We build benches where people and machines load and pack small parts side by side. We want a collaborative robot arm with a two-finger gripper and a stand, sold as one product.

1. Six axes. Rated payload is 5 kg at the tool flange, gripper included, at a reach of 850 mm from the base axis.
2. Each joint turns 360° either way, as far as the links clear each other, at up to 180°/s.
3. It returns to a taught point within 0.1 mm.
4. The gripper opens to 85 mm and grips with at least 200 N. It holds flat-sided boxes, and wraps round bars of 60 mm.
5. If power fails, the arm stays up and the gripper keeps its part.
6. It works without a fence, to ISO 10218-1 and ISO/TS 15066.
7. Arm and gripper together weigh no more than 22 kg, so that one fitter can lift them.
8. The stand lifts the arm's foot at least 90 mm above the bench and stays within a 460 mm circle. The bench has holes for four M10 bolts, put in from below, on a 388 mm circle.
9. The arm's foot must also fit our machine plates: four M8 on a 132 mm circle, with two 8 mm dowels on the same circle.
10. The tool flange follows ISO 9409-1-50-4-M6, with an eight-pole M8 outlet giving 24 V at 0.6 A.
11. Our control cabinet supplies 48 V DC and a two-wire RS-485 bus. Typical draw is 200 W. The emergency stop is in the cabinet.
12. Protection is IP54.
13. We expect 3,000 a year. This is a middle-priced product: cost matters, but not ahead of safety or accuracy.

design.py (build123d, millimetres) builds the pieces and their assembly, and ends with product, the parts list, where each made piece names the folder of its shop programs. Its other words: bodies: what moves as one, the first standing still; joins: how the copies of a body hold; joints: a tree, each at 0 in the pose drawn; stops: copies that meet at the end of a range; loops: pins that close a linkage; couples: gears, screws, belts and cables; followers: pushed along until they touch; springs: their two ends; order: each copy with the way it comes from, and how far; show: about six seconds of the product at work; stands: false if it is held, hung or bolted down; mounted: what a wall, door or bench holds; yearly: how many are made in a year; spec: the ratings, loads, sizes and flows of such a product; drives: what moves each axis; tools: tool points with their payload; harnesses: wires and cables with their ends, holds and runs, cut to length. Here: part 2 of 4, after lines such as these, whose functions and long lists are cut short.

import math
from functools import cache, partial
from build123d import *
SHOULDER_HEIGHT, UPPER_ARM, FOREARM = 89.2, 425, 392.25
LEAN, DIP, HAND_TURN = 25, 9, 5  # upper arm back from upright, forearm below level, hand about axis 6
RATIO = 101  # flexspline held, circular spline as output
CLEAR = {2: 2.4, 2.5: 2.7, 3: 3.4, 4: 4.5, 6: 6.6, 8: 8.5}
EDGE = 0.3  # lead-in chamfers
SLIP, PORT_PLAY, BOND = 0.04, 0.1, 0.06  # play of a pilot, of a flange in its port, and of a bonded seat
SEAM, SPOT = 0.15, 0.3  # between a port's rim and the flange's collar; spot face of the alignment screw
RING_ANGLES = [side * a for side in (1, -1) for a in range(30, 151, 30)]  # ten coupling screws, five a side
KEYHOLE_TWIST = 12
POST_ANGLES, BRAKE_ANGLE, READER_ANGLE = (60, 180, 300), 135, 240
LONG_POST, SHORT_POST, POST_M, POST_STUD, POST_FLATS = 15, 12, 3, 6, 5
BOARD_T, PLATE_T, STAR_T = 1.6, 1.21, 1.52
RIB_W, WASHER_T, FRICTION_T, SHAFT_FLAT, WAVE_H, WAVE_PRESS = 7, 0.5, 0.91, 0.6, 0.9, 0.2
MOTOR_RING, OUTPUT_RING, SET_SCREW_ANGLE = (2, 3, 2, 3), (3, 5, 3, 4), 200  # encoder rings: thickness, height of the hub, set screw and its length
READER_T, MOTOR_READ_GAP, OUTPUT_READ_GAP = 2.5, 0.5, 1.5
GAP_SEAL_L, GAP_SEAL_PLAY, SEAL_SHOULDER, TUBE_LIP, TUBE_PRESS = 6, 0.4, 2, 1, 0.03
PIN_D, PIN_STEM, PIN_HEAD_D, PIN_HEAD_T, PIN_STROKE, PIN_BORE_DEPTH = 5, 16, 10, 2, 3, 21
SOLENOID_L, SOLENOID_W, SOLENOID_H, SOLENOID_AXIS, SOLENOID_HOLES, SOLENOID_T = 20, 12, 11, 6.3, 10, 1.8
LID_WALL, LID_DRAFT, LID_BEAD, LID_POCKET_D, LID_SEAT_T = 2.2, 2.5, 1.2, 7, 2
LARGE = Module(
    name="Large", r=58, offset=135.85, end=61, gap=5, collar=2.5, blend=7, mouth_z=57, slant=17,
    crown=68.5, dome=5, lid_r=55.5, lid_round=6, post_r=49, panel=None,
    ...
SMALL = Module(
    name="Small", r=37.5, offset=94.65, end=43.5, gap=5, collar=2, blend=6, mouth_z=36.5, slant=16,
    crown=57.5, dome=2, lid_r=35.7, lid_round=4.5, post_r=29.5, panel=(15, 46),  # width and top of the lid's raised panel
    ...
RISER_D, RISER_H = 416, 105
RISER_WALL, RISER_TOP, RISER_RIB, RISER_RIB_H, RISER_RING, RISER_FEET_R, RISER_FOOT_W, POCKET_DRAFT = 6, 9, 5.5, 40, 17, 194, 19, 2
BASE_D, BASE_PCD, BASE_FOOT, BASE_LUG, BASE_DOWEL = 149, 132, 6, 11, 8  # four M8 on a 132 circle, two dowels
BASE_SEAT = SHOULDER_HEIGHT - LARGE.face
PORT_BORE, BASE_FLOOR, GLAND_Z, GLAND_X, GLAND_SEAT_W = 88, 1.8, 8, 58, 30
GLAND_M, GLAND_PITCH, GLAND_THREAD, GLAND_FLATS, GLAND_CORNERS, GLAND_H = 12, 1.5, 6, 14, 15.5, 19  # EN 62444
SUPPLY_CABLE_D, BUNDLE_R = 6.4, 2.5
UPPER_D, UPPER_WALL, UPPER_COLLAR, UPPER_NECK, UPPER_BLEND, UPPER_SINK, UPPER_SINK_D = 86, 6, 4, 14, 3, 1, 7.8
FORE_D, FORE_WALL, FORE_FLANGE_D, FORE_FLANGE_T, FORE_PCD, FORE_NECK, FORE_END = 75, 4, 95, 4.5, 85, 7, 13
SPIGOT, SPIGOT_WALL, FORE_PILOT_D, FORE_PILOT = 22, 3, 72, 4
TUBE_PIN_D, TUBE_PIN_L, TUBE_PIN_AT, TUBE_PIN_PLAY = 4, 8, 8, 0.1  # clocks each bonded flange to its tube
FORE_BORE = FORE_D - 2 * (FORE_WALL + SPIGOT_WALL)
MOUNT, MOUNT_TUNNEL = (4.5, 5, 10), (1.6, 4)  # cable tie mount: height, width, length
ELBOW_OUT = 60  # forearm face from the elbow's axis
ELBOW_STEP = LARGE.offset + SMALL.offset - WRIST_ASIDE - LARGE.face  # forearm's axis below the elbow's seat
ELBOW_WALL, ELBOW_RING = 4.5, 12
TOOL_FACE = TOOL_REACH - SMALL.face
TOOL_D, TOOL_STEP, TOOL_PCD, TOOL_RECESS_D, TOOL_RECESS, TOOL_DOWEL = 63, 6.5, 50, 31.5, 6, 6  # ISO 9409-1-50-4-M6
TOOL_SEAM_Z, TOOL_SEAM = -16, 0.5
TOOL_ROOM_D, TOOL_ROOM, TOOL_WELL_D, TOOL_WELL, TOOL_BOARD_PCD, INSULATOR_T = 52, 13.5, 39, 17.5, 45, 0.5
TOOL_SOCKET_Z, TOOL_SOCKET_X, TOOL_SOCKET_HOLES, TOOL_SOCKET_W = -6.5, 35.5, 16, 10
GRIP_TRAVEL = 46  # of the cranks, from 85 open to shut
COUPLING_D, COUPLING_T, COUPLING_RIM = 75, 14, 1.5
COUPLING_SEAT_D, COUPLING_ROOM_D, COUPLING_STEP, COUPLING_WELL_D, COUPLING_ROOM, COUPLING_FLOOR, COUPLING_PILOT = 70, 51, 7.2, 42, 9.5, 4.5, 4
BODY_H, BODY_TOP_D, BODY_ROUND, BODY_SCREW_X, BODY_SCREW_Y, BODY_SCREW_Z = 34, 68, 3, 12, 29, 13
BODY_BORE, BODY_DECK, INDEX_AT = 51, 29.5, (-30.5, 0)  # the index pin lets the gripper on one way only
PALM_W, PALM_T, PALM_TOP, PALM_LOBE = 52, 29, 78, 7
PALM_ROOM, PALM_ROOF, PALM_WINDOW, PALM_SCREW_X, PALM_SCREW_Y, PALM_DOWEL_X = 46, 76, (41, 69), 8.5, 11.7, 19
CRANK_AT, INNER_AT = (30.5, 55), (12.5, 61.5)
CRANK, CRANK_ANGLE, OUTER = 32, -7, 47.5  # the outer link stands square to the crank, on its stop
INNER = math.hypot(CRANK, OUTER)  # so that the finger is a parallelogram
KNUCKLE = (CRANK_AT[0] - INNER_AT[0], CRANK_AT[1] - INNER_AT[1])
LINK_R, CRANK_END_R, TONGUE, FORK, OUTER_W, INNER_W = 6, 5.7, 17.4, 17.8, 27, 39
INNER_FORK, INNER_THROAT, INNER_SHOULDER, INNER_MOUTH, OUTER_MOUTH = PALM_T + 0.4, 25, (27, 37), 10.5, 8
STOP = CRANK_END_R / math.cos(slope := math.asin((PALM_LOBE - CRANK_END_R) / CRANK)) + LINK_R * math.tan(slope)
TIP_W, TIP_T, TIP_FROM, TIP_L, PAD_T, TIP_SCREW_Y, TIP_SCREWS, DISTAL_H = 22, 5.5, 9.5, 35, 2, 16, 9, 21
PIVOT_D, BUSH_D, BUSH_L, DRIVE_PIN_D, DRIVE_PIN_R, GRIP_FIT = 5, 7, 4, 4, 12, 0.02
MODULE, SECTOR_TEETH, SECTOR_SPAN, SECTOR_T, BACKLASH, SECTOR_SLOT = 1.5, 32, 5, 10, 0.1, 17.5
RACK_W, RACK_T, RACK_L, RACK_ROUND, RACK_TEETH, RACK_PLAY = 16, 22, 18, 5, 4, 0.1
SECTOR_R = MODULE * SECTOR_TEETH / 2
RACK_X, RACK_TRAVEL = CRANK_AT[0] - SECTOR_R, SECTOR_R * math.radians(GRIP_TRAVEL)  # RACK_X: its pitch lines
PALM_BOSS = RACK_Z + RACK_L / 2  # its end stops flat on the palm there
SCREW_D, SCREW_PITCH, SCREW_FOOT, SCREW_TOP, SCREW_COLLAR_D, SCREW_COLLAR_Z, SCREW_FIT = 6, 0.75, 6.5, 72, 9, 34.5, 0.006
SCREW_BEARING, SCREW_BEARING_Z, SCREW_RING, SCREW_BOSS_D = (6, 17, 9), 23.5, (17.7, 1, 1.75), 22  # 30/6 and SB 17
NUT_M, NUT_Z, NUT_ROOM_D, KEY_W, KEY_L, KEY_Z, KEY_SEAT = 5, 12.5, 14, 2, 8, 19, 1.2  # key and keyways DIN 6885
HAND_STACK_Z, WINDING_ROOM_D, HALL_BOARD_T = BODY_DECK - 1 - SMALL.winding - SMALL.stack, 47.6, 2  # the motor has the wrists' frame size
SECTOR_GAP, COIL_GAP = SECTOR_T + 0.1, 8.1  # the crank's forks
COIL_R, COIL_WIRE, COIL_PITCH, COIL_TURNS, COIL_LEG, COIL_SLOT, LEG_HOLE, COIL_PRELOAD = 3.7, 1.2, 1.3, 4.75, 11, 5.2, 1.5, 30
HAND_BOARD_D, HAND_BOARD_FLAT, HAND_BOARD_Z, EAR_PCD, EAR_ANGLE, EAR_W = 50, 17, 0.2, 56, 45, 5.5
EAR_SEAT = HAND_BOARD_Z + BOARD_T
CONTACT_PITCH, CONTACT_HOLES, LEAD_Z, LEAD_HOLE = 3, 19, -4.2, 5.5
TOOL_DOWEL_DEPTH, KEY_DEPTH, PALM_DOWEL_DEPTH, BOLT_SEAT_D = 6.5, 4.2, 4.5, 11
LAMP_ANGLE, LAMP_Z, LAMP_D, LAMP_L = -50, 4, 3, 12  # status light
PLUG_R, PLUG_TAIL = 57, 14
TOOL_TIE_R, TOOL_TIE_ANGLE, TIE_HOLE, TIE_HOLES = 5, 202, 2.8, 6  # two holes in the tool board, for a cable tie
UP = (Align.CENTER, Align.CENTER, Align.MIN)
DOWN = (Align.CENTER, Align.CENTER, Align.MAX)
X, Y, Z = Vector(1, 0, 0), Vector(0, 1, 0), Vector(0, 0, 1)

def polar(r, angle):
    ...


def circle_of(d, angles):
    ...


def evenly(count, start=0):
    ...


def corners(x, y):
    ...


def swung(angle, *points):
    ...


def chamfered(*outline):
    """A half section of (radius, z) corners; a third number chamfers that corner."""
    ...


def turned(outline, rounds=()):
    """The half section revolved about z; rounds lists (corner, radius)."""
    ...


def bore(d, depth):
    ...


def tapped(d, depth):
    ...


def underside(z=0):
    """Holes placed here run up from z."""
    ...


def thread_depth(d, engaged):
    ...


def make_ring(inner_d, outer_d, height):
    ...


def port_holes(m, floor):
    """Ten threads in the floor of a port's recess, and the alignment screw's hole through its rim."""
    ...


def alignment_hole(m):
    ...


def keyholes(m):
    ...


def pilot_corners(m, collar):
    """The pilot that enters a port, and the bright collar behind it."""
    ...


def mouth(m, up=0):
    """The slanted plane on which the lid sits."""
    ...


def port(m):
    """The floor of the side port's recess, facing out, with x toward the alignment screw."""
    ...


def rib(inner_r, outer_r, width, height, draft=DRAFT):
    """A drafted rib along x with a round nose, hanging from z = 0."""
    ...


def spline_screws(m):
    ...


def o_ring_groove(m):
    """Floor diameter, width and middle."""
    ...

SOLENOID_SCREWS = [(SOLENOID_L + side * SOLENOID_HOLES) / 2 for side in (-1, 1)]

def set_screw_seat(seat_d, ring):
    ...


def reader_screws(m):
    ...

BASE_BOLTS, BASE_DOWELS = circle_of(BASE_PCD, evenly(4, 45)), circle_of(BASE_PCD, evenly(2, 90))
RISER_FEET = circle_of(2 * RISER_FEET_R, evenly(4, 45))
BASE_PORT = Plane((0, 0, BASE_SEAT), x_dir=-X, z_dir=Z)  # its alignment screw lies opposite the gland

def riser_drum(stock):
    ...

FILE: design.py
@cache
def riser_room(stock):
    """Hollow from below, with eight ribs, a ring under the robot's bolts and four feet"""
    r, under, ring, bolts, lean = RISER_D / 2, RISER_H - RISER_TOP, RISER_H - RISER_RING, BASE_PCD / 2, math.tan(math.radians(POCKET_DRAFT))
    inner = r - RISER_WALL - lean * under
    with BuildPart() as room:
        add(turned(
            [(0, under), (bolts - 11, under), (bolts - 8, ring), (bolts + 8, ring), (bolts + 11, under), (inner, under), (inner + lean * (under + stock), -stock), (0, -stock)],
            [(1, 3), (4, 3), (5, 6)],
        ))
        for start, foot, width, angles in ((bolts, RISER_H - RISER_RIB_H, RISER_RIB, evenly(8, 22.5)), (RISER_FEET_R, -stock, RISER_FOOT_W - 2 * lean * stock, evenly(4, 45))):
            with Locations(*[Location((0, 0, foot), a) * Rot(180, 0, 0) for a in angles]):
                add(rib(start, r, width, RISER_H - foot, POCKET_DRAFT), mode=Mode.SUBTRACT)
        fillet([e for e in room.edges().filter_by(GeomType.LINE) if abs(e.center().Z - under) < 0.01 and e.length > 50], 2)  # roots of the ribs
    return room.part


@cache
def riser_casting(stock):
    with BuildPart() as pan:
        add(riser_drum(stock))
        add(riser_room(stock), mode=Mode.SUBTRACT)
    return pan.part


@cache
def make_riser():
    with BuildPart() as riser:
        add(riser_casting(0))
        with Locations((0, 0, RISER_H)):
            with Locations(*BASE_BOLTS):
                bore(8, RISER_RING)
            with Locations(*BASE_DOWELS):
                bore(BASE_DOWEL - GRIP_FIT, RISER_RING)
        with Locations(underside()):
            with Locations(*RISER_FEET):
                tapped(10, 20)  # bolted through the table
    return riser.part


def base_outline():
    r, top, recess = LARGE.r, BASE_SEAT + LARGE.rim, LARGE.pilot_d / 2
    return chamfered(
        (0, 0), (BASE_D / 2, 0, 0.5), (BASE_D / 2, BASE_FOOT - 2), (BASE_D / 2 - 1.5, BASE_LUG), (r, BASE_LUG, 0.4),
        (r, top, EDGE), (recess, top, EDGE), (recess, BASE_SEAT), (PORT_BORE / 2, BASE_SEAT, 0.5), (PORT_BORE / 2, BASE_FLOOR), (0, BASE_FLOOR),
    )


@cache
def base_lugs():
    """What stays standing on the foot: a ring and a lug for each bolt."""
    with BuildSketch() as lugs:
        Circle(LARGE.r + 2.5)
        with PolarLocations(0, 4, 45):
            Polygon((50, -26), (80, -3), (80, 3), (50, 26), align=None)
        fillet([v for v in lugs.vertices() if abs(v.Y) > 1 and math.hypot(v.X, v.Y) < BASE_PCD / 2], 8)
    return lugs.sketch


@cache
def make_base():
    with BuildPart() as base:
        add(turned(base_outline()))
        with BuildSketch(Plane.XY.offset(BASE_FOOT)):
            Circle(BASE_D)
            add(base_lugs(), mode=Mode.SUBTRACT)
        extrude(amount=BASE_LUG, mode=Mode.SUBTRACT)
        port_holes(LARGE, BASE_PORT)
        with Locations((0, 0, BASE_LUG)):
            with Locations(*BASE_BOLTS):
                bore(CLEAR[8], BASE_LUG)
            with Locations(*BASE_DOWELS):
                bore(BASE_DOWEL + 0.03, BASE_LUG)
        with Locations(Plane((GLAND_X, 0, GLAND_Z), x_dir=Y, z_dir=X)):  # seat of the cable gland, at the back
            bore(GLAND_M, GLAND_X - PORT_BORE / 2 + 1)
            Box(GLAND_SEAT_W, 2 * GLAND_Z, BASE_D, align=UP, mode=Mode.SUBTRACT)
    return base.part


@cache
def make_gland():
    """Drawn tightened on the supply cable."""
    neck = GLAND_M / 2
    with BuildPart() as gland:
        add(turned([(0, -GLAND_THREAD), (neck, -GLAND_THREAD), (neck, GLAND_H), (0, GLAND_H)], [(2, 2)]))
        for start, high in ((0, 4.6), (7, 9)):  # body and dome nut
            with BuildSketch(Plane.XY.offset(start)):
                RegularPolygon(GLAND_FLATS / 2, 6, major_radius=False)
                Circle(GLAND_CORNERS / 2, mode=Mode.INTERSECT)
            extrude(amount=high)
        Cylinder(SUPPLY_CABLE_D / 2, 2 * GLAND_H, mode=Mode.SUBTRACT)
    return gland.part


def spigot_corners(tube_d, wall, z):
    """From the shoulder at z, on which the tube ends, round the spigot that is bonded in it."""
    r = tube_d / 2 - wall + 0.3 - BOND
    return (tube_d / 2, z), (r, z), (r, z + SPIGOT, 0.8), (tube_d / 2 - wall - SPIGOT_WALL, z + SPIGOT, 0.8)


def tube_outline(d, wall, length):
    """Drawn tube, faced and bored for a spigot at each end."""
    inner, deep = d / 2 - wall, SPIGOT + 1
    return chamfered((inner + 0.3, 0, EDGE), (d / 2, 0), (d / 2, length), (inner + 0.3, length, EDGE), (inner + 0.3, length - deep), (inner, length - deep - 1), (inner, deep + 1), (inner + 0.3, deep))


UPPER_TUBE = (UPPER_D, UPPER_WALL, UPPER_ARM - 2 * (LARGE.seat + UPPER_NECK))
FORE_TUBE = (FORE_D, FORE_WALL, FOREARM - ELBOW_OUT - FORE_NECK - SMALL.seat - FORE_END)


def tube_pin_seat(d, z, side=1):
    return Plane((side * d / 2, 0, z), z_dir=X * side)


def tube_pin_seats(d, _, length):
    return [tube_pin_seat(d, z) for z in (TUBE_PIN_AT, length - TUBE_PIN_AT)]


UPPER_PIN, FORE_PIN, FORE_END_PIN = (tube_pin_seat(d, neck + TUBE_PIN_AT, side) for d, neck, side in ((UPPER_D, UPPER_NECK, 1), (FORE_D, FORE_NECK, 1), (FORE_D, FORE_END, -1)))


def tube_pin_hole(seat):
    with Locations(seat):
        bore(TUBE_PIN_D + TUBE_PIN_PLAY, 2 * TUBE_PIN_L)


@cache
def make_tube(d, wall, length):
    with BuildPart() as tube:
        add(turned(tube_outline(d, wall, length)))
        with Locations(*tube_pin_seats(d, wall, length)):
            bore(TUBE_PIN_D - GRIP_FIT, TUBE_PIN_L)
    return tube.part


def upper_flange_outline():
    top = LARGE.pilot + UPPER_COLLAR
    return chamfered((UPPER_D / 2 - UPPER_WALL - SPIGOT_WALL, 0, 0.8), *pilot_corners(LARGE, UPPER_COLLAR), (UPPER_D / 2, top), *spigot_corners(UPPER_D, UPPER_WALL, UPPER_NECK))


UPPER_ROUNDS = [(upper_flange_outline().index((UPPER_D / 2, LARGE.pilot + UPPER_COLLAR)), UPPER_BLEND)]


@cache
def make_upper_flange():
    with BuildPart() as flange:
        add(turned(upper_flange_outline(), UPPER_ROUNDS))
        with Locations((0, 0, LARGE.pilot + UPPER_COLLAR)):
            with Locations(*circle_of(LARGE.ring_d, RING_ANGLES)):
                bore(CLEAR[4], UPPER_NECK)
                bore(UPPER_SINK_D, UPPER_SINK)
        alignment_hole(LARGE)
        tube_pin_hole(UPPER_PIN)
    return flange.part


def fore_flange_outline():
    pilot, rim = (FORE_PILOT_D - SLIP) / 2, FORE_FLANGE_D / 2
    return chamfered(
        (FORE_BORE / 2, -FORE_PILOT, 0.8), (pilot, -FORE_PILOT, 0.5), (pilot, 0), (rim, 0, EDGE), (rim, FORE_FLANGE_T, 0.8),
        (FORE_D / 2, FORE_FLANGE_T, 1), *spigot_corners(FORE_D, FORE_WALL, FORE_NECK),
    )


@cache
def make_fore_flange():
    with BuildPart() as flange:
        add(turned(fore_flange_outline()))
        with Locations(underside()):
            with Locations(*circle_of(FORE_PCD, RING_ANGLES)):
                bore(CLEAR[4], FORE_FLANGE_T)
        tube_pin_hole(FORE_PIN)
    return flange.part


@cache
def make_tie_mount():
    """Bonded into the forearm flange's bore, and drawn with its bed of adhesive"""
    with BuildPart() as mount:
        with Locations(((FORE_BORE - MOUNT[0]) / 2, 0)):
            Box(*MOUNT)
            Box(MOUNT_TUNNEL[0], MOUNT[1], MOUNT_TUNNEL[1], mode=Mode.SUBTRACT)
        Cylinder(FORE_BORE / 2, MOUNT[2], mode=Mode.INTERSECT)
    return mount.part


def fore_end_outline():
    m = SMALL
    spigot = spigot_corners(FORE_D, FORE_WALL, FORE_END)
    inner = m.spline_d / 2 - 5
    return chamfered((inner, 0, 0.8), *pilot_corners(m, m.collar)[:3], *spigot, (spigot[-1][0], FORE_END + 2), (inner, FORE_END + 2, 0.8))


@cache
def make_fore_end():
    """The forearm's wrist end: a keyhole flange behind a spanner groove."""
    m = SMALL
    with BuildPart() as end:
        add(turned(fore_end_outline()))
        with Locations((0, 0, m.flange_t)):
            add(make_ring(m.spline_d, FORE_D + 1, m.gap), mode=Mode.SUBTRACT)
        extrude(keyholes(m), amount=m.flange_t, dir=Z, mode=Mode.SUBTRACT)
        alignment_hole(m)
        tube_pin_hole(FORE_END_PIN)
    return end.part


ELBOW_FACE = Plane((-ELBOW_OUT, 0, -ELBOW_STEP), x_dir=Z, z_dir=-X)
FORE_THREAD = thread_depth(4, 12 - FORE_FLANGE_T)


@cache
def elbow_bend(wall):
    """A quarter bend that narrows from the elbow joint to the forearm's flange."""
    hinge, sections = Vector(-ELBOW_OUT, 0, LARGE.rim), []
    for angle in range(0, 91, 10):
        out, share = X.rotate(Axis.Y, angle), math.sin(math.radians(angle)) ** 2
        middle = hinge + out * (ELBOW_OUT + share * (ELBOW_STEP + LARGE.rim - ELBOW_OUT))
        sections.append(Wire.make_circle(LARGE.r + share * (FORE_FLANGE_D / 2 - LARGE.r) - wall, Plane(middle, x_dir=-out, z_dir=Y.cross(out))))
    return Solid.make_loft(sections)


@cache
def elbow_room():
    """The cored hollow behind the two screw rings"""
    with BuildPart() as room:
        add(elbow_bend(ELBOW_WALL))
        split(bisect_by=Plane.XY.offset(-ELBOW_RING), keep=Keep.BOTTOM)
        split(bisect_by=ELBOW_FACE.offset(-ELBOW_RING), keep=Keep.BOTTOM)
        fillet(room.faces().filter_by(GeomType.PLANE).edges(), 2)
        with Locations((0, 0, LARGE.rim)):
            Cylinder(PORT_BORE / 2, LARGE.rim + ELBOW_RING + 1, align=DOWN)
    return room.part


@cache
def make_elbow():
    with BuildPart() as elbow:
        add(elbow_bend(0))
        add(elbow_room(), mode=Mode.SUBTRACT)
        with Locations((0, 0, LARGE.rim)):
            bore(LARGE.pilot_d, LARGE.rim)
        port_holes(LARGE, Plane.XY)
        with Locations(ELBOW_FACE):
            bore(FORE_PILOT_D, FORE_PILOT + 1)
            bore(FORE_PILOT_D - 4, ELBOW_RING + 1)
            with Locations(*circle_of(FORE_PCD, RING_ANGLES)):
                tapped(4, FORE_THREAD)
    return elbow.part


TOOL_SCREWS, TOOL_BOARD_SCREWS = circle_of(TOOL_PCD, evenly(4, 45)), circle_of(TOOL_BOARD_PCD, evenly(2, 90))
TOOL_THREAD, TOOL_BOARD_THREAD, SOCKET_THREAD = thread_depth(6, 12 - COUPLING_FLOOR), thread_depth(2.5, 6 - BOARD_T), thread_depth(2, 3)
TOOL_SOCKET = Plane((TOOL_SOCKET_X, 0, TOOL_SOCKET_Z), x_dir=Y, z_dir=X)


def tool_flange_outline():
    m, face = SMALL, -TOOL_FACE
    return chamfered(
        (0, face + TOOL_RECESS), (TOOL_RECESS_D / 2, face + TOOL_RECESS), (TOOL_RECESS_D / 2, face, 0.5), (TOOL_D / 2, face, 0.8), (TOOL_D / 2, face + TOOL_STEP),
        (m.r, face + TOOL_STEP, 1.5), (m.r, m.rim, EDGE), (m.pilot_d / 2, m.rim, EDGE), (m.pilot_d / 2, 0), (TOOL_ROOM_D / 2, 0, 0.5),
        (TOOL_ROOM_D / 2, -TOOL_ROOM), (TOOL_WELL_D / 2, -TOOL_ROOM), (TOOL_WELL_D / 2, -TOOL_WELL), (0, -TOOL_WELL),
    )


@cache
def make_tool_flange():
    with BuildPart() as flange:
        add(turned(tool_flange_outline()))
        with Locations((0, 0, TOOL_SEAM_Z)):
            add(make_ring(2 * (SMALL.r - TOOL_SEAM), 2 * SMALL.r + 1, TOOL_SEAM), mode=Mode.SUBTRACT)
        port_holes(SMALL, Plane.XY)
        with Locations(underside(-TOOL_FACE)):
            with Locations(*TOOL_SCREWS):
                tapped(6, TOOL_THREAD)
            with Locations((TOOL_PCD / 2, 0)):
                bore(TOOL_DOWEL + 0.02, TOOL_DOWEL_DEPTH)
                bore(TOOL_DOWEL - 0.2, TOOL_DOWEL_DEPTH + 1)
        with Locations(*[(*p, -TOOL_ROOM) for p in TOOL_BOARD_SCREWS]):
            tapped(2.5, TOOL_BOARD_THREAD)
        with Locations(TOOL_SOCKET):
            Box(SMALL.r, TOOL_SOCKET_W + 0.4, 5, align=UP, mode=Mode.SUBTRACT)
            bore(8.1, 11)
            with Locations(*circle_of(TOOL_SOCKET_HOLES, evenly(2))):
                tapped(2, SOCKET_THREAD)
    return flange.part


@cache
def make_tool_board():
    with BuildPart() as board:
        with BuildSketch():
            Circle(TOOL_ROOM_D / 2 - 0.5)
            with Locations(*TOOL_BOARD_SCREWS):
                Circle(CLEAR[2.5] / 2, mode=Mode.SUBTRACT)
            with Locations(*swung(TOOL_TIE_ANGLE, (TOOL_TIE_R, TIE_HOLES / 2), (TOOL_TIE_R, -TIE_HOLES / 2))):
                Circle(TIE_HOLE / 2, mode=Mode.SUBTRACT)
        extrude(amount=BOARD_T)
    return board.part


@cache
def make_insulator():
    """Keeps the board's copper off the flange's ledge"""
    with BuildPart() as ring:
        add(make_ring(TOOL_WELL_D - 0.4, TOOL_ROOM_D - 0.4, INSULATOR_T))
        with Locations(*[(*p, INSULATOR_T) for p in TOOL_BOARD_SCREWS]):
            bore(CLEAR[2.5], INSULATOR_T)
    return ring.part


@cache
def make_tool_socket():
    """M8, eight poles, on an oval flange."""
    with BuildPart() as socket:
        with BuildSketch():
            SlotOverall(TOOL_SOCKET_HOLES + 6, TOOL_SOCKET_W)
            with Locations(*circle_of(TOOL_SOCKET_HOLES, evenly(2))):
                Circle(1.1, mode=Mode.SUBTRACT)
        extrude(amount=2)
        with Locations((0, 0, 11)):
            Cylinder(4, 18, align=DOWN)
            bore(6, 6)
    return socket.part


@cache
def make_tool_plug():
    """Angled M8 plug, in the socket's coordinates; its tail points to the gripper."""
    elbow = PLUG_R - TOOL_SOCKET_X
    with BuildPart() as plug:
        add(turned(chamfered((4, 4), (6, 4, 0.5), (6, 12), (5.5, 12), (5.5, elbow + 5.5, 1.5), (0, elbow + 5.5), (0, 11), (4, 11))))
        with Locations(Plane((0, 0, elbow), z_dir=-Y)):
            Cone(4.5, 3.2, PLUG_TAIL, align=UP)
    return plug.part


# ======== Gripper
BODY_SCREWS, PALM_SCREWS = corners(BODY_SCREW_X, BODY_SCREW_Y), corners(PALM_SCREW_X, PALM_SCREW_Y)
PALM_DOWELS, EAR_SCREWS = corners(PALM_DOWEL_X, PALM_SCREW_Y)[::2], circle_of(EAR_PCD, evenly(2, EAR_ANGLE))
CONTACT_SCREWS = circle_of(CONTACT_HOLES, evenly(2))
CONTACTS = [(CONTACT_PITCH * (1.5 - k), 0) for k in range(4)]
BODY_THREAD, PALM_THREAD, EAR_THREAD = thread_depth(4, 20 - BODY_SCREW_Z), thread_depth(3, 10 - BODY_H + BODY_DECK), thread_depth(2, 5 - BOARD_T)
DRIVE_PIN = polar(DRIVE_PIN_R, -GRIP_TRAVEL / 2 - CRANK_ANGLE)  # on the crank; level at half stroke
LAMP = Plane((*polar(COUPLING_D / 2, LAMP_ANGLE), LAMP_Z), z_dir=polar(1, LAMP_ANGLE))
COIL_H = COIL_TURNS * COIL_PITCH
LEG_ASIDE = COIL_R - (LEG_HOLE - COIL_WIRE) / 2  # each leg of the spring bears on its hole's wall


def coupling_outline():
    pilot, r = (TOOL_RECESS_D - SLIP) / 2, COUPLING_D / 2
    return chamfered(
        (0, -COUPLING_T - COUPLING_PILOT), (pilot, -COUPLING_T - COUPLING_PILOT, 0.5), (pilot, -COUPLING_T), (r, -COUPLING_T, 0.8), (r, COUPLING_RIM, EDGE),
        (COUPLING_SEAT_D / 2, COUPLING_RIM, EDGE), (COUPLING_SEAT_D / 2, 0), (COUPLING_ROOM_D / 2, 0), (COUPLING_ROOM_D / 2, -COUPLING_STEP),
        (COUPLING_WELL_D / 2, -COUPLING_STEP), (COUPLING_WELL_D / 2, -COUPLING_ROOM), (0, -COUPLING_ROOM),
    )


@cache
def make_coupling():
    """Its back fits ISO 9409-1-50-4-M6."""
    with BuildPart() as coupling:
        add(turned(coupling_outline()))
        with Locations(*TOOL_SCREWS):
            bore(CLEAR[6], COUPLING_T)
            bore(BOLT_SEAT_D, COUPLING_T - COUPLING_FLOOR)
        with Locations(*BODY_SCREWS):
            tapped(4, BODY_THREAD)
        with Locations(INDEX_AT):
            bore(3 - GRIP_FIT, KEY_DEPTH)
            bore(2.8, KEY_DEPTH + 0.8)
        with Locations(*[(*p, -COUPLING_ROOM) for p in CONTACT_SCREWS]):
            tapped(2, SOCKET_THREAD)
        with Locations(Plane((0, TOOL_PCD / 2, -COUPLING_T), z_dir=-Z)):
            bore(TOOL_DOWEL - GRIP_FIT, KEY_DEPTH)
            bore(TOOL_DOWEL - 0.2, KEY_DEPTH + 0.8)
        with Locations(Plane((0, COUPLING_D / 2, LEAD_Z), z_dir=Y)):
            bore(LEAD_HOLE, 15)
    return coupling.part


@cache
def make_contact_block():
    """Four sprung pins, drawn pressed by the gripper's board"""
    with BuildPart() as block:
        with BuildSketch():
            SlotCenterToCenter(CONTACT_HOLES, 6)
            with Locations(*CONTACT_SCREWS):
                Circle(1.1, mode=Mode.SUBTRACT)
        extrude(amount=2)
        Box(4 * CONTACT_PITCH + 1, 6, COUPLING_ROOM - 2.4, align=UP)
        with Locations(*CONTACTS):
            Cylinder(0.5, COUPLING_ROOM + HAND_BOARD_Z, align=UP)
    return block.part


RING_GROOVE = (SCREW_BEARING_Z - SCREW_RING[1], SCREW_BEARING_Z + 0.1)
SCREW_BOSS_Z = RING_GROOVE[0] - 1.3


def body_outline(trench=True):
    """The stator is bonded against a shoulder; the screw's bearing sits in a boss that hangs from the deck, with a trench round it."""
    spigot, rim, stator, windings = (COUPLING_SEAT_D - SLIP) / 2, COUPLING_RIM + SEAM, (SMALL.stator_d + BOND) / 2, WINDING_ROOM_D / 2
    seat, boss, shoulder, stack_top = SCREW_BEARING[1] / 2, SCREW_BOSS_D / 2, SCREW_BEARING_Z + SCREW_BEARING[2], HAND_STACK_Z + SMALL.stack
    return chamfered(
        (BODY_BORE / 2, 0, 0.5), (spigot, 0, 0.5), (spigot, rim), (COUPLING_D / 2, rim, EDGE), (COUPLING_D / 2, BODY_SCREW_Z + 3), (BODY_TOP_D / 2, BODY_H, BODY_ROUND),
        (seat - 1.5, BODY_H), (seat - 1.5, shoulder), (seat, shoulder), (seat, SCREW_BOSS_Z, EDGE),
        *([(boss, SCREW_BOSS_Z), (boss, BODY_DECK), (windings, BODY_DECK), (windings, stack_top), (stator, stack_top)] if trench else [(stator, SCREW_BOSS_Z)]),
        (stator, HAND_STACK_Z), (BODY_BORE / 2, HAND_STACK_Z - 1),
    )


@cache
def ear_pockets():
    with BuildSketch() as pockets:
        for x, y in EAR_SCREWS:
            SlotCenterPoint((0.9 * x, 0.9 * y), (x, y), EAR_W + 1)
    return pockets.sketch


@cache
def body_scallops():
    with BuildSketch() as scallops:
        for x, y in BODY_SCREWS:
            SlotCenterPoint((1.2 * x, 1.2 * y), (x, y), 8)
    return scallops.sketch


@cache
def make_body():
    with BuildPart() as body:
        add(turned(body_outline()))
        with BuildSketch(Plane.XY.offset(BODY_SCREW_Z)):
            add(body_scallops())
        extrude(amount=BODY_H, mode=Mode.SUBTRACT)
        with Locations((0, 0, BODY_H)):
            with Locations(*BODY_SCREWS):
                bore(CLEAR[4], BODY_H)
            with Locations(*PALM_SCREWS):
                bore(CLEAR[3], BODY_H - BODY_DECK)
            with Locations(*PALM_DOWELS):
                bore(3 - GRIP_FIT, BODY_H - BODY_DECK)
        with Locations((0, 0, RING_GROOVE[0])):
            Cylinder(SCREW_RING[0] / 2, SCREW_RING[1] + 0.1, align=UP, mode=Mode.SUBTRACT)
        extrude(ear_pockets(), amount=EAR_SEAT, dir=Z, mode=Mode.SUBTRACT)
        with Locations(*[Plane((*p, EAR_SEAT), z_dir=-Z) for p in EAR_SCREWS]):
            tapped(2, EAR_THREAD)
        with Locations(Plane((*INDEX_AT, 0), z_dir=-Z)):
            bore(3.1, PALM_DOWEL_DEPTH)
        with Locations(LAMP):
            bore(LAMP_D, LAMP_L + 1)
    return body.part


def mirrored(point):
    return [point, (-point[0], point[1])]


@cache
def palm_face():
    with BuildSketch() as side:
        with Locations((0, BODY_H)):
            Rectangle(PALM_W, PALM_TOP - BODY_H, align=(Align.CENTER, Align.MIN))
        fillet(side.vertices().group_by(Axis.Y)[-1], 3)
        with Locations((0, CRANK_AT[1])):
            SlotCenterToCenter(2 * CRANK_AT[0], 2 * PALM_LOBE)
        fillet([v for v in side.vertices() if abs(abs(v.X) - PALM_W / 2) < 0.1 and abs(v.Y - CRANK_AT[1]) < PALM_LOBE + 1], 4)
    return side.sketch


@cache
def palm_room():
    with BuildSketch() as room:
        RectangleRounded(PALM_ROOM, FORK, 5)
    return room.sketch


@cache
def rack_plan(play=0):
    """The rack's section, or with play, its guide in the palm."""
    with BuildSketch() as plan:
        RectangleRounded(RACK_W + play, RACK_T + play, RACK_ROUND + play / 2)
    return plan.sketch


@cache
def palm_wells():
    """Room for the sectors' upper corners, on both sides of the rack's stop."""
    with BuildSketch() as wells:
        with Locations(*mirrored((PALM_ROOM / 2 - 7, 0))):
            RectangleRounded(14, FORK, 5)
    return wells.sketch


@cache
def palm_window():
    with BuildSketch() as window:
        with Locations((0, sum(PALM_WINDOW) / 2)):
            RectangleRounded(FORK, PALM_WINDOW[1] - PALM_WINDOW[0], 3.5)
    return window.sketch


@cache
def make_palm():
    with BuildPart() as palm:
        with BuildSketch(Plane.XZ):
            add(palm_face())
        extrude(amount=PALM_T / 2, both=True)
        with BuildSketch(Plane.XY.offset(BODY_H)):
            add(palm_room())
            add(rack_plan(RACK_PLAY))
        extrude(amount=PALM_BOSS - BODY_H, mode=Mode.SUBTRACT)
        with BuildSketch(Plane.XY.offset(PALM_BOSS)):
            add(palm_wells())
        extrude(amount=PALM_ROOF - PALM_BOSS, mode=Mode.SUBTRACT)
        with BuildSketch(Plane.YZ):
            add(palm_window())
        extrude(amount=PALM_W, both=True, mode=Mode.SUBTRACT)
        with Locations(underside(BODY_H)):
            with Locations(*PALM_SCREWS):
                tapped(3, PALM_THREAD)
        with Locations(*[Plane((*p, BODY_H), z_dir=-Z) for p in PALM_DOWELS]):
            bore(3.03, PALM_DOWEL_DEPTH)
            bore(2.8, PALM_DOWEL_DEPTH + 1)
        with Locations(Plane.XZ.offset(PALM_T / 2)):
            with Locations(*mirrored(CRANK_AT)):
                bore(BUSH_D, PALM_T)
            with Locations(*mirrored(INNER_AT)):
                bore(PIVOT_D - GRIP_FIT, PALM_T)
    return palm.part


def lead_screw_outline(stock=0):
    """From below: the nut's thread, the seat of hub and bearing, the collar, the lead thread"""
    end, journal, collar, r = NUT_M / 2, (SCREW_BEARING[0] + SCREW_FIT) / 2 + stock, SCREW_COLLAR_D / 2, SCREW_D / 2
    step, shoulder = NUT_Z + 1.5, SCREW_BEARING_Z + SCREW_BEARING[2]
    return chamfered(
        (0, SCREW_FOOT), (end, SCREW_FOOT, 0.5), (end, step), (journal, step, EDGE), (journal, shoulder), (collar, shoulder),
        (collar, SCREW_COLLAR_Z, 0.2), (r, SCREW_COLLAR_Z), (r, SCREW_TOP, 0.5), (0, SCREW_TOP),
    )


KEY_FLOOR = Plane((SCREW_BEARING[0] / 2 - KEY_SEAT, 0, KEY_Z), x_dir=Z, z_dir=X)


@cache
def make_key():
    with BuildPart() as key:
        with BuildSketch():
            SlotOverall(KEY_L, KEY_W)
        extrude(amount=KEY_W)
    return key.part


@cache
def make_lead_screw():
    with BuildPart() as screw:
        add(turned(lead_screw_outline()), rotation=(0, 0, 180))
        with Locations(KEY_FLOOR):
            add(make_key(), mode=Mode.SUBTRACT)
    return screw.part


def gripper_hub_outline():
    """The nut draws its nose against the bearing's inner ring"""
    inner, seat, nose, low, top = SCREW_BEARING[0] / 2 + 0.015, (SMALL.rotor_bore - BOND) / 2, SCREW_COLLAR_D / 2, HAND_STACK_Z - 2, SCREW_BOSS_Z - 1
    return chamfered(
        (NUT_ROOM_D / 2, low, EDGE), (seat + 1, low, EDGE), (seat + 1, HAND_STACK_Z), (seat, HAND_STACK_Z), (seat, top, 0.5), (nose, top),
        (nose, SCREW_BEARING_Z, 0.1), (inner, SCREW_BEARING_Z, 0.2), (inner, NUT_Z), (NUT_ROOM_D / 2, NUT_Z),
    )


KEYWAY_TO = KEY_FLOOR.origin.X + KEY_W + 0.1


@cache
def make_gripper_hub():
    with BuildPart() as hub:
        add(turned(gripper_hub_outline()), rotation=(0, 0, 180))
        Box(KEYWAY_TO, KEY_W, SCREW_BEARING_Z, align=(Align.MIN, Align.CENTER, Align.MIN), mode=Mode.SUBTRACT)
    return hub.part


@cache
def make_rack():
    """The lead screw's nut, with teeth on two sides"""
    pitch, root, over = math.pi * MODULE, -1.25 * MODULE, 1.2 * MODULE
    half = lambda height: pitch / 4 + BACKLASH / 2 + height * math.tan(math.radians(20))
    with BuildPart() as rack:
        extrude(rack_plan(), amount=RACK_L / 2, both=True)
        with BuildSketch(Plane.XZ):
            with PolarLocations(RACK_X, 2), GridLocations(0, pitch, 1, RACK_TEETH + 1):
                Polygon((root, -half(root)), (over, -half(over)), (over, half(over)), (root, half(root)), align=None)
        extrude(amount=RACK_T, both=True, mode=Mode.SUBTRACT)
        Cylinder(SCREW_D / 2, RACK_L, mode=Mode.SUBTRACT)
    return rack.part


def hull(*discs):
    """The outline round (centre, radius) discs, listed anticlockwise."""
    flanks = []
    for (a, ra), (b, rb) in zip(discs, discs[1:] + discs[:1]):
        run = Vector(b) - Vector(a)
        out = run.normalized().rotate(Axis.Z, -math.degrees(math.acos((ra - rb) / run.length)))
        flanks.append((Vector(a) + out * ra, Vector(b) + out * rb))
    with BuildSketch() as shape:
        with BuildLine():
            for (start, end), (following, _) in zip(flanks, flanks[1:] + flanks[:1]):
                Line(start, end)
                TangentArc(end, following, tangent=end - start)
        make_face()
    return shape.sketch


@cache
def sector_face():
    """The sector before its teeth are cut."""
    tip, half = SECTOR_R + MODULE, SECTOR_SPAN * 180 / SECTOR_TEETH
    with BuildSketch() as blank:
        Polygon((0, -4), (9, -4), polar(tip - 5, -half), polar(1.5 * tip, -half), polar(1.5 * tip, half), polar(tip - 5, half), (9, 4), (0, 4), align=None)
        Circle(tip, mode=Mode.INTERSECT)
        add(hull(((0, 0), LINK_R), ((-DRIVE_PIN_R, 0), 4.5)))
        fillet([v for v in blank.vertices() if abs(abs(v.Y) - 4) < 0.01 and v.X > 0], 3.3)
    return blank.sketch

def tooth_gap():
    base, root = SECTOR_R * math.cos(math.radians(20)), SECTOR_R - 1.25 * MODULE
    involute = lambda r: math.degrees(math.tan(a := math.acos(base / max(r, base))) - a)
    half = 90 / SECTOR_TEETH + math.degrees(BACKLASH / 2 / SECTOR_R)
    flank = [polar(r, half + involute(r) - involute(SECTOR_R)) for r in (root, base, SECTOR_R, SECTOR_R + 1.2 * MODULE)]
    other = [(x, -y) for x, y in flank]
    with BuildSketch() as gap:
        with BuildLine():
            ThreePointArc(*flank[1:])
            ThreePointArc(*other[1:])
            Polyline(flank[1], flank[0], other[0], other[1])
            Line(flank[-1], other[-1])
        make_face()
    return gap.sketch


def pivot_holes(d, *points):
    with Locations(*points):
        Cylinder(d / 2, 2 * INNER_W, mode=Mode.SUBTRACT)


def fork(x, way, width):
    """A gap between two cheeks, from x out through the link's end."""
    with Locations((x + way * INNER / 2, 0, 0)):
        Box(INNER, INNER, width, mode=Mode.SUBTRACT)


@cache
def make_sector():
    gap = tooth_gap()
    with BuildPart() as sector:
        with BuildSketch():
            add(sector_face())
            with Locations(*[Rot(0, 0, (k - SECTOR_SPAN / 2) * 360 / SECTOR_TEETH) for k in range(SECTOR_SPAN + 1)]):
                add(gap, mode=Mode.SUBTRACT)
        extrude(amount=SECTOR_T / 2, both=True)
        pivot_holes(PIVOT_D + 0.02, (0, 0))
        pivot_holes(DRIVE_PIN_D + 0.02, (-DRIVE_PIN_R, 0))
    return sector.part


@cache
def crank_face():
    return hull(((0, 0), PALM_LOBE), (DRIVE_PIN, 5), ((CRANK, 0), CRANK_END_R))


CRANK_LEG = Plane((CRANK - COIL_SLOT, LEG_ASIDE, COIL_H / 2), z_dir=X)
OUTER_LEG = Plane((STOP, LEG_ASIDE, -COIL_H / 2), z_dir=-X)
LEG_DEPTH = 6.5


@cache
def make_crank():
    with BuildPart() as crank:
        extrude(crank_face(), amount=TONGUE / 2, both=True)
        fork(SECTOR_SLOT, -1, SECTOR_GAP)
        fork(CRANK - COIL_SLOT, 1, COIL_GAP)
        pivot_holes(PIVOT_D - GRIP_FIT, (0, 0), (CRANK, 0))
        pivot_holes(DRIVE_PIN_D - GRIP_FIT, DRIVE_PIN)
        with Locations(CRANK_LEG):
            bore(LEG_HOLE, LEG_DEPTH)
    return crank.part


@cache
def link_face(length):
    return hull(((0, 0), LINK_R), ((length, 0), LINK_R))


@cache
def make_outer_link():
    """The end of its web is the stop that bears on the crank."""
    with BuildPart() as link:
        extrude(link_face(OUTER), amount=OUTER_W / 2, both=True)
        fork(STOP, -1, FORK)
        fork(OUTER - OUTER_MOUTH, 1, FORK)
        pivot_holes(BUSH_D, (0, 0), (OUTER, 0))
        with Locations(OUTER_LEG):
            bore(LEG_HOLE, LEG_DEPTH)
    return link.part


@cache
def inner_link_plan():
    """Wide over the palm, narrow at the fingertip."""
    half = [(-2 * LINK_R, INNER_W / 2), (INNER_SHOULDER[0], INNER_W / 2), (INNER_SHOULDER[1], OUTER_W / 2), (INNER + 2 * LINK_R, OUTER_W / 2)]
    with BuildSketch() as plan:
        Polygon(*[(x, -y) for x, y in half], *half[::-1], align=None)
        fillet(plan.vertices().filter_by_position(Axis.X, 0, INNER), 7)
    return plan.sketch


@cache
def make_inner_link():
    with BuildPart() as link:
        extrude(link_face(INNER), amount=INNER_W, both=True)
        with BuildSketch(Plane.XZ):
            add(inner_link_plan())
        extrude(amount=2 * LINK_R, both=True, mode=Mode.INTERSECT)
        fork(INNER_THROAT, -1, INNER_FORK)
        fork(INNER - INNER_MOUTH, 1, FORK)
        pivot_holes(BUSH_D, (0, 0), (INNER, 0))
    return link.part


@cache
def distal_face():
    with BuildSketch() as side:
        add(hull(((0, 0), LINK_R), (KNUCKLE, LINK_R)))
        Rectangle(LINK_R, DISTAL_H, align=Align.MIN)
        fillet([side.vertices().sort_by_distance((x, 5, 0))[0] for x in (0, LINK_R)], 3.3)
        fillet(side.vertices().sort_by_distance((LINK_R, DISTAL_H, 0))[0], 2)
    return side.sketch


@cache
def make_distal_link():
    with BuildPart() as link:
        extrude(distal_face(), amount=TONGUE / 2, both=True)
        pivot_holes(PIVOT_D - GRIP_FIT, (0, 0), KNUCKLE)
        with Locations(*[Plane((LINK_R, TIP_SCREW_Y, side * TIP_SCREWS / 2), z_dir=X) for side in (1, -1)]):
            bore(CLEAR[3], LINK_R)
    return link.part


@cache
def tip_face():
    with BuildSketch() as face:
        Rectangle(TIP_L, TIP_W, align=(Align.MIN, Align.CENTER))
        fillet(face.vertices().group_by(Axis.X)[-1], 3)
        fillet(face.vertices().group_by(Axis.X)[0], 1)
    return face.sketch


TIP_HOLES = [(TIP_SCREW_Y - TIP_FROM, side * TIP_SCREWS / 2) for side in (1, -1)]


@cache
def make_fingertip():
    with BuildPart() as tip:
        extrude(tip_face(), amount=TIP_T)
        pivot_holes(3, *TIP_HOLES)
    return tip.part


@cache
def make_pad():
    with BuildPart() as pad:
        extrude(tip_face(), amount=PAD_T)
    return pad.part


@cache
def make_finger_spring():
    """One leg in the crank, one in the outer link; its 100 N mm hold the link on its stop against 31 of the finger's weight"""
    with BuildPart() as spring:
        with BuildSketch(Plane((0, COIL_R, COIL_H / 2), z_dir=X)):
            Circle(COIL_WIRE / 2)
        extrude(amount=-COIL_LEG)
        with BuildSketch(Plane((-COIL_R, 0, -COIL_H / 2), z_dir=Y)):
            Circle(COIL_WIRE / 2)
        extrude(amount=COIL_LEG)
        with Locations((0, 0, -(COIL_H + COIL_PITCH) / 2)):
            add(make_ring(2 * COIL_R - COIL_PITCH, 2 * COIL_R + COIL_PITCH, COIL_H + COIL_PITCH))
    return spring.part


@cache
def make_gripper_board():
    with BuildPart() as board:
        with BuildSketch() as flat:
            Circle(HAND_BOARD_D / 2)
            with Locations((HAND_BOARD_FLAT, 0)):
                Rectangle(BODY_BORE, BODY_BORE, align=(Align.MIN, Align.CENTER), mode=Mode.SUBTRACT)  # the motor's leads pass here
            SlotCenterToCenter(EAR_PCD, EAR_W, rotation=EAR_ANGLE)
            fillet([v for v in flat.vertices() if abs(v.X * v.Y) > 1 and math.hypot(v.X, v.Y) < BODY_BORE / 2], 1)
            with Locations(*EAR_SCREWS):
                Circle(1.1, mode=Mode.SUBTRACT)
        extrude(amount=BOARD_T)
    return board.part


# ======== Where everything stands
PLACES, BODIES, JOINS, JOINTS, COUPLES, DRIVES, STOPS, SPRINGS, LOOPS, FOLLOWERS, HARNESSES = {}, {"stand": []}, [], [], [], [], [], [], [], [], []


def place(piece, body, frame, *spots):
    """Sets copies of a piece on a body, and gives their names."""
    there = PLACES.setdefault(piece, [])
    names = [f"{piece}-{len(there) + k + 1}" for k in range(len(spots) or 1)]
    there += [frame * spot for spot in spots or [Pos()]]
    BODIES.setdefault(body, []).extend(names)
    return names


def level(z, points=((0, 0),), over=False):
    return [Pos(x, y, z) * Rot(180 * over, 0, 0) for x, y in points]


def point(frame, *xyz):
    return [round(v, 4) for v in (frame * Pos(*xyz)).position]


def way(frame, direction):
    return [round(v, 7) for v in (frame * Pos(direction)).position - frame.position]


def put(copies, frame, direction, travel, **more):
    return {"put": copies, "from": way(frame, direction), "travel": travel, **more}


def group(name, *steps):
    return {"group": name, "steps": list(steps)}


def join(how, copies, others):
    JOINS.extend([a, b, how] for a, b in zip(copies, others * len(copies)))


def hinge(name, on, moves, frame, **more):
    JOINTS.append({"name": name, "type": "hinge", "on": on, "moves": moves, "at": point(frame), "axis": way(frame, Z), **more})


def alignment_screw(m, body, floor):
    screw = place(f"{m.name} alignment screw", body, floor, Location(Plane((m.r - SPOT, 0, m.pilot / 2), z_dir=X)))
    return put(screw, floor, X, 15)


def coupling_screws(m, body, floor):
    return put(place(f"{m.name} coupling screw", body, floor, *[Rot(0, 0, a) * Pos(m.ring_d / 2, 0, m.flange_t) for a in RING_ANGLES]), floor, Z, 25)


def coupled(m, what, floor, side, port_body):
    """Loose heads through the keyholes, a twist, the alignment screw. An open spanner then tightens the ten screws through the gap, and the split ring and the band are opened over it."""
    return [
        put([what], floor, Z * side, 40, turn={"at": point(floor), "axis": way(floor, Z), "angle": -side * KEYHOLE_TWIST}),
        alignment_screw(m, port_body, floor),
        {"put": place(f"{m.name} slide ring", port_body, floor, *level(m.flange_t + 0.1)), "in_place": "opened"},
        {"put": place(f"{m.name} band", port_body, floor, *level(m.flange_t + m.gap / 2)), "in_place": "opened"},
    ]


class Joint:
    """One module in the arm: its housing at frame, its output flange on the floor of the next port."""

    def __init__(j, name, m, frame, floor, link, output, sense=1):
        j.name, j.m, j.frame, j.floor, j.link, j.output = name, m, frame, floor, link, output
        rotor, catch, core, clutch, far = f"{name} rotor", f"{name} brake", f"{name} plunger", f"{name} slip clutch", 2 * m.r
        fixed = lambda piece, *spots: place(piece.format(m.name), link, frame, *spots)
        spinning = lambda piece, *heights: place(piece.format(m.name), rotor, frame, *[Pos(0, 0, z) for z in heights])
        turning = lambda piece, *spots: place(piece.format(m.name), output, floor * Pos(0, 0, m.face), *spots)
        on_posts = lambda z: [Rot(0, 0, a) * Pos(m.post_r, 0, z) for a in POST_ANGLES]
        brake = Rot(0, 0, BRAKE_ANGLE) * Pos(m.pin_r, 0, 0)
        plate_top, spring_z = m.plate_z + PLATE_T, m.catch_z - PIN_BORE_DEPTH

        j.housing = fixed("{} housing")
        stator, j.windings = fixed("{} stator", *level(m.stack_z)), fixed("{} stator windings", *level(m.stack_z))
        shaft, hub, magnets = spinning("{} motor shaft", 0), spinning("{} rotor hub", m.stack_z), spinning("{} rotor", m.stack_z)
        inner, outer = spinning("{} bearing inner ring", *m.bearing_z), fixed("{} bearing outer ring", *[Pos(0, 0, z) for z in m.bearing_z])
        preload = fixed("{} preload wave washer", *level(m.bearing_z[1] + m.bearing_w - WAVE_PRESS))
        front, seal = fixed("{} bearing plate", *level(m.gear_z)), fixed("{} shaft seal", *level(m.seal_z))
        shaft_ring, bore_ring = spinning("{} shaft snap ring", m.bearing_z[0] - m.shaft_ring[1]), fixed("{} bore snap ring", *level(m.bearing_z[0] + m.bearing_w))
        o_ring = fixed("{} O-ring", *level(m.gear_z + o_ring_groove(m)[2]))
        cam, hat, race = spinning("{} wave generator", m.spline_z + 0.5), fixed("{} flexspline", *level(m.gear_z)), fixed("{} crossed roller outer ring", *level(m.ring_z))
        gear_out = turning("{} crossed roller inner ring", *level(m.ring_z)) + turning("{} circular spline", *level(m.spline_z))
        gear_screws = fixed("{} gear screw", *level(m.ring_z + m.screw, circle_of(m.gear_pcd, evenly(m.gear_n)), True))
        flange, tube = turning("{} output flange", *level(-m.face)), turning("{} cable tube", *level(TUBE_LIP - m.face))
        flange_screws = turning("{} flange screw", *level(-m.face, spline_screws(m), True))
        j.grommets = turning("{} grommet", *level(-m.face, over=True), *level(m.tube_top))
        washers, star = spinning("{} friction washer", m.brake_z, m.star_z + STAR_T), place(f"{m.name} brake star", clutch, frame, Location((0, 0, m.star_z), BRAKE_ANGLE))
        pinch, clip = spinning("{} disc spring", *[m.pinch_z - WAVE_PRESS + k * m.pinch[2] for k in range(m.pinch_n)]), spinning("{} circlip", m.clip_z)
        spring = fixed("Brake spring", brake * Pos(0, 0, spring_z))
        pin, plunger = place("Brake pin", catch, frame * brake, *level(m.catch_z)), place("Solenoid plunger", core, frame * brake, *level(m.solenoid_z))
        j.solenoid = fixed("Solenoid", brake * Pos(0, 0, m.solenoid_z))
        solenoid_screws = fixed("Plate screw", *[brake * Location(Plane((-SOLENOID_AXIS - PLATE_T, 0, m.solenoid_z + z), z_dir=-X)) for z in SOLENOID_SCREWS])
        fast_at, slow_at = frame * Location((0, 0, m.disc_z), 180), frame * Location((0, 0, m.plate_z - OUTPUT_READ_GAP - OUTPUT_RING[0]), SET_SCREW_ANGLE)
        fast_ring, slow_ring = place(f"{m.name} motor encoder ring", rotor, fast_at), place(f"{m.name} output encoder ring", output, slow_at)
        fast_screw = place("Motor encoder set screw", rotor, fast_at, Location(set_screw_seat(m.brake_d - 2 * SHAFT_FLAT, MOTOR_RING)))
        slow_screw = place("Encoder set screw", output, slow_at, Location(set_screw_seat(m.tube_d, OUTPUT_RING)))
        fast_head = fixed("Motor encoder reader", Rot(0, 0, READER_ANGLE) * Pos(m.read_r, 0, m.board_z))
        j.reader = fixed("Output encoder reader", Rot(0, 0, READER_ANGLE) * Pos(m.read_r, 0, plate_top))
        head_screws = fixed("Plate screw", *level(plate_top + 1, reader_screws(m)))
        j.board, j.plate, bush = fixed("{} drive board", *level(m.board_z)), fixed("{} encoder plate", *level(m.plate_z)), fixed("{} tube bush", *level(plate_top))
        posts = [fixed("Long post", *on_posts(m.boss_z)), fixed("Long post" if m.mid_post == LONG_POST else "Short post", *on_posts(m.board_z + BOARD_T)), fixed("Short post", *on_posts(plate_top))]
        gasket, lid, lid_screws = fixed("{} lid gasket", Location(mouth(m))), fixed("{} lid"), fixed("Lid screw", *on_posts(m.post_top + LID_SEAT_T))

        join("glue", stator + magnets, j.housing + hub)
        join("glue", bush + j.grommets, j.plate + tube * 2)
        join("press", hub + inner + cam, shaft)
        join("press", outer[:1] + seal + tube, front * 2 + flange)
        join("solder", fast_head, j.board)

        hinge(name, *(link, output)[::sense], frame, range=[-360, 360])  # no stops: the controller keeps the links off each other and off the riser
        hinge(rotor, link, rotor, frame)
        hinge(clutch, rotor, clutch, frame * Pos(0, 0, m.star_z), holds_by=washers[1:] + star)
        COUPLES.append({"follows": rotor, "drive": name, "ratio": sense * RATIO, "between": cam + (gear_out[1:] if sense > 0 else hat), "unit": True})
        rated, peak = {LARGE: (67, 150), SMALL: (7.8, 28)}[m]  # rated is the gear's figure for its full life; the motor gives the peak
        DRIVES.append({"joint": name, "by": stator + magnets, "rated": rated, "peak": peak, "speed": 180, "brake": True})
        for body, z in ((catch, m.catch_z), (core, m.solenoid_z)):
            JOINTS.append({"name": body, "type": "slide", "on": link, "moves": body, "at": point(frame * brake, 0, 0, z), "axis": way(frame, Z), "range": [0, PIN_STROKE]})
        FOLLOWERS.append({"joint": core, "between": plunger + pin, "toward": -1})
        STOPS.extend([{"joint": catch, "at": 0, "between": pin + j.housing}, {"joint": catch, "at": PIN_STROKE, "between": pin + j.solenoid}])
        SPRINGS.append({"copy": spring[0], "from": [link, point(frame * brake, 0, 0, spring_z)], "to": [catch, point(frame * brake, 0, 0, m.catch_z - PIN_STEM)]})

        below, above = lambda copies: put(copies, frame, -Z, far + 30), lambda copies: put(copies, frame, Z, far)
        j.steps = [
            {"put": j.housing}, below(stator + j.windings), below(preload),
            group(
                rotor, {"put": shaft}, above(hub), above(magnets), above(inner[1:] + outer[1:]),
                group(f"{name} bearing plate", {"put": front}, above(inner[:1] + outer[:1]), above(bore_ring), above(o_ring)), *map(below, ([f"@{name} bearing plate"], shaft_ring, seal)),
            ),
            below([f"@{rotor}"]), below(hat + race + gear_out + cam), below(gear_screws),
            group(f"{name} flange", {"put": flange}, above(tube), below(j.grommets[:1])), below([f"@{name} flange"]), below(flange_screws),
            *map(above, (spring, pin, washers[:1], star, washers[1:], *[[disc] for disc in pinch], clip)),
            group(f"{name} encoder ring", {"put": fast_ring}, put(fast_screw, fast_at, X, 12)), above([f"@{name} encoder ring"]), above(posts[0]),
            group(f"{name} board", {"put": j.board}, below(fast_head)), above([f"@{name} board"]), above(slow_ring), put(slow_screw, slow_at, X, 6), above(posts[1]),
            group(f"{name} plate", {"put": j.plate}, above(bush), put(j.solenoid + plunger, frame * brake, X, 20), put(solenoid_screws, frame * brake, -X, 8), above(j.reader), above(head_screws)),
            above([f"@{name} plate"]), above(posts[2]), above(j.grommets[1:]),
        ]
        j.closing = [put(copies, frame, Z, 60) for copies in (gasket, lid, lid_screws)]

    def built(j, port_screws=True):
        return group(f"{j.name} module", *j.steps, *([coupling_screws(j.m, j.link, port_of(j.m, j.frame))] if port_screws else []))


def frame_at(origin, x_dir, z_dir):
    return Location(Plane(origin, x_dir=x_dir, z_dir=z_dir))


def port_of(m, frame):
    return frame * Location(port(m))


UPWARD, FORWARD = Z.rotate(Axis.X, -LEAN), -Y.rotate(Axis.X, DIP)  # along upper arm and forearm
AXIS_1 = frame_at(Z * (RISER_H + SHOULDER_HEIGHT), X, Z)
AXIS_2 = frame_at(AXIS_1.position + X * LARGE.offset, UPWARD, X)
AXIS_3 = frame_at(AXIS_2.position + UPWARD * UPPER_ARM, -UPWARD, X)
ELBOW = frame_at(AXIS_3.position - X * LARGE.face, -FORWARD, X)
FORE_ROOT = ELBOW * Location(ELBOW_FACE)
AXIS_4 = frame_at(FORE_ROOT.position + FORWARD * (FOREARM - ELBOW_OUT), -FORWARD, -X)
AXIS_5 = frame_at(AXIS_4.position + X * SMALL.offset, -X, -Y)
AXIS_6 = frame_at(AXIS_5.position + Y * SMALL.offset, -Y, Z)
TOOL = frame_at(AXIS_6.position - Z * SMALL.face, -Y.rotate(Axis.Z, HAND_TURN), Z)
HAND = TOOL * frame_at(-Z * (TOOL_FACE + COUPLING_T), Y, -Z)
BASE = frame_at(Z * RISER_H, Y, Z)
GLAND = BASE * frame_at((GLAND_X, 0, GLAND_Z), Y, X)

J1, J2, J3, J4, J5, J6 = ARM = [
    Joint("base", LARGE, AXIS_1, BASE * Location(BASE_PORT), "shoulder link", "stand", -1),
    Joint("shoulder", LARGE, AXIS_2, port_of(LARGE, AXIS_1), "upper arm", "shoulder link", -1),
    Joint("elbow", LARGE, AXIS_3, ELBOW, "upper arm", "forearm"),
    Joint("wrist 1", SMALL, AXIS_4, port_of(SMALL, AXIS_5), "forearm", "wrist 1 link"),
    Joint("wrist 2", SMALL, AXIS_5, port_of(SMALL, AXIS_6), "wrist 1 link", "wrist 2 link"),
    Joint("wrist 3", SMALL, AXIS_6, TOOL, "wrist 2 link", "hand"),
]


def stand_steps():
    riser, base = place("Riser", "stand", Pos(0, 0, -RISER_H) * BASE), place("Base", "stand", BASE)
    dowels = place("Base dowel", "stand", BASE, *level(BASE_FOOT - 16.5, BASE_DOWELS))
    join("press", dowels, riser)
    return [
        {"put": riser}, put(dowels, BASE, Z, 20),
        group("base", {"put": base}, put(place("Cable gland", "stand", GLAND), GLAND, Z, 40), coupling_screws(LARGE, "stand", J1.floor)),
        put(["@base"], BASE, Z, 30), put(place("Base bolt", "stand", BASE, *level(BASE_LUG, BASE_BOLTS)), BASE, Z, 40),
    ]


def tube_pins(tube, body, frame, sizes):
    """Driven flush while the adhesive is wet."""
    pins = place("Tube pin", body, frame, *[Location(seat.offset(-TUBE_PIN_L)) for seat in tube_pin_seats(*sizes)])
    join("press", pins, tube)
    return put(pins, frame, X, 15)


def upper_arm_steps():
    ends = [port_of(LARGE, AXIS_2), port_of(LARGE, AXIS_3)]
    tube, flanges = place("Upper arm tube", "upper arm", ends[0], *level(UPPER_NECK)), place("Upper arm flange", "upper arm", Pos(), *ends)
    join("glue", flanges, tube)
    screwed = lambda end: [
        *[put(place("Upper arm screw", "upper arm", end, *level(LARGE.pilot + UPPER_COLLAR - UPPER_SINK, circle_of(LARGE.ring_d, side))), end, Z, 25) for side in (RING_ANGLES[:5], RING_ANGLES[5:])],
        alignment_screw(LARGE, "upper arm", end),
    ]
    return [
        group("upper arm", {"put": tube}, *[put([flange], end, -Z, 40) for flange, end in zip(flanges, ends)], tube_pins(tube, "upper arm", ends[0] * Pos(0, 0, UPPER_NECK), UPPER_TUBE)),
        put(["@upper arm"], ends[0], Z, 30), *screwed(ends[0]),
        J3.built(False), put(["@elbow module"], ends[1], -Z, 30), *screwed(ends[1]),
    ]


def forearm_steps():
    wrist = port_of(SMALL, AXIS_4)
    tube, flange, end = place("Forearm tube", "forearm", FORE_ROOT, *level(FORE_NECK)), place("Forearm flange", "forearm", FORE_ROOT), place("Forearm end", "forearm", wrist)
    mount = place("Tie mount", "forearm", FORE_ROOT, *level(FORE_NECK))
    join("glue", flange + end + mount, tube * 2 + flange)
    return [
        group("elbow piece", {"put": place("Elbow piece", "forearm", ELBOW)}, coupling_screws(LARGE, "forearm", ELBOW)),
        *coupled(LARGE, "@elbow piece", ELBOW, -1, "forearm"),
        group(
            "forearm", {"put": tube}, put(flange, FORE_ROOT, -Z, 40), put(mount, FORE_ROOT, -Z, 40), put(end, wrist, -Z, 40),
            tube_pins(tube, "forearm", FORE_ROOT * Pos(0, 0, FORE_NECK), FORE_TUBE),
        ),
        put(["@forearm"], FORE_ROOT, Z, 30),
        put(place("Forearm screw", "forearm", FORE_ROOT, *level(FORE_FLANGE_T, circle_of(FORE_PCD, RING_ANGLES))), FORE_ROOT, Z, 25),
        J4.built(), *coupled(SMALL, "@wrist 1 module", wrist, -1, "forearm"),
    ]


def tool_flange_group():
    socket = TOOL * Location(TOOL_SOCKET)
    return group(
        "tool flange", {"put": place("Tool flange", "hand", TOOL)},
        put(place("Tool board insulator", "hand", TOOL, *level(-TOOL_ROOM)), TOOL, Z, 30),
        put(place("Tool board", "hand", TOOL, *level(INSULATOR_T - TOOL_ROOM)), TOOL, Z, 30),
        put(place("Tool board screw", "hand", TOOL, *level(BOARD_T + INSULATOR_T - TOOL_ROOM, TOOL_BOARD_SCREWS)), TOOL, Z, 30),
        put(place("Tool socket", "hand", socket), socket, Z, 20),
        put(place("Socket screw", "hand", socket, *level(2, circle_of(TOOL_SOCKET_HOLES, evenly(2)))), socket, Z, 20),
        coupling_screws(SMALL, "hand", TOOL),
    )
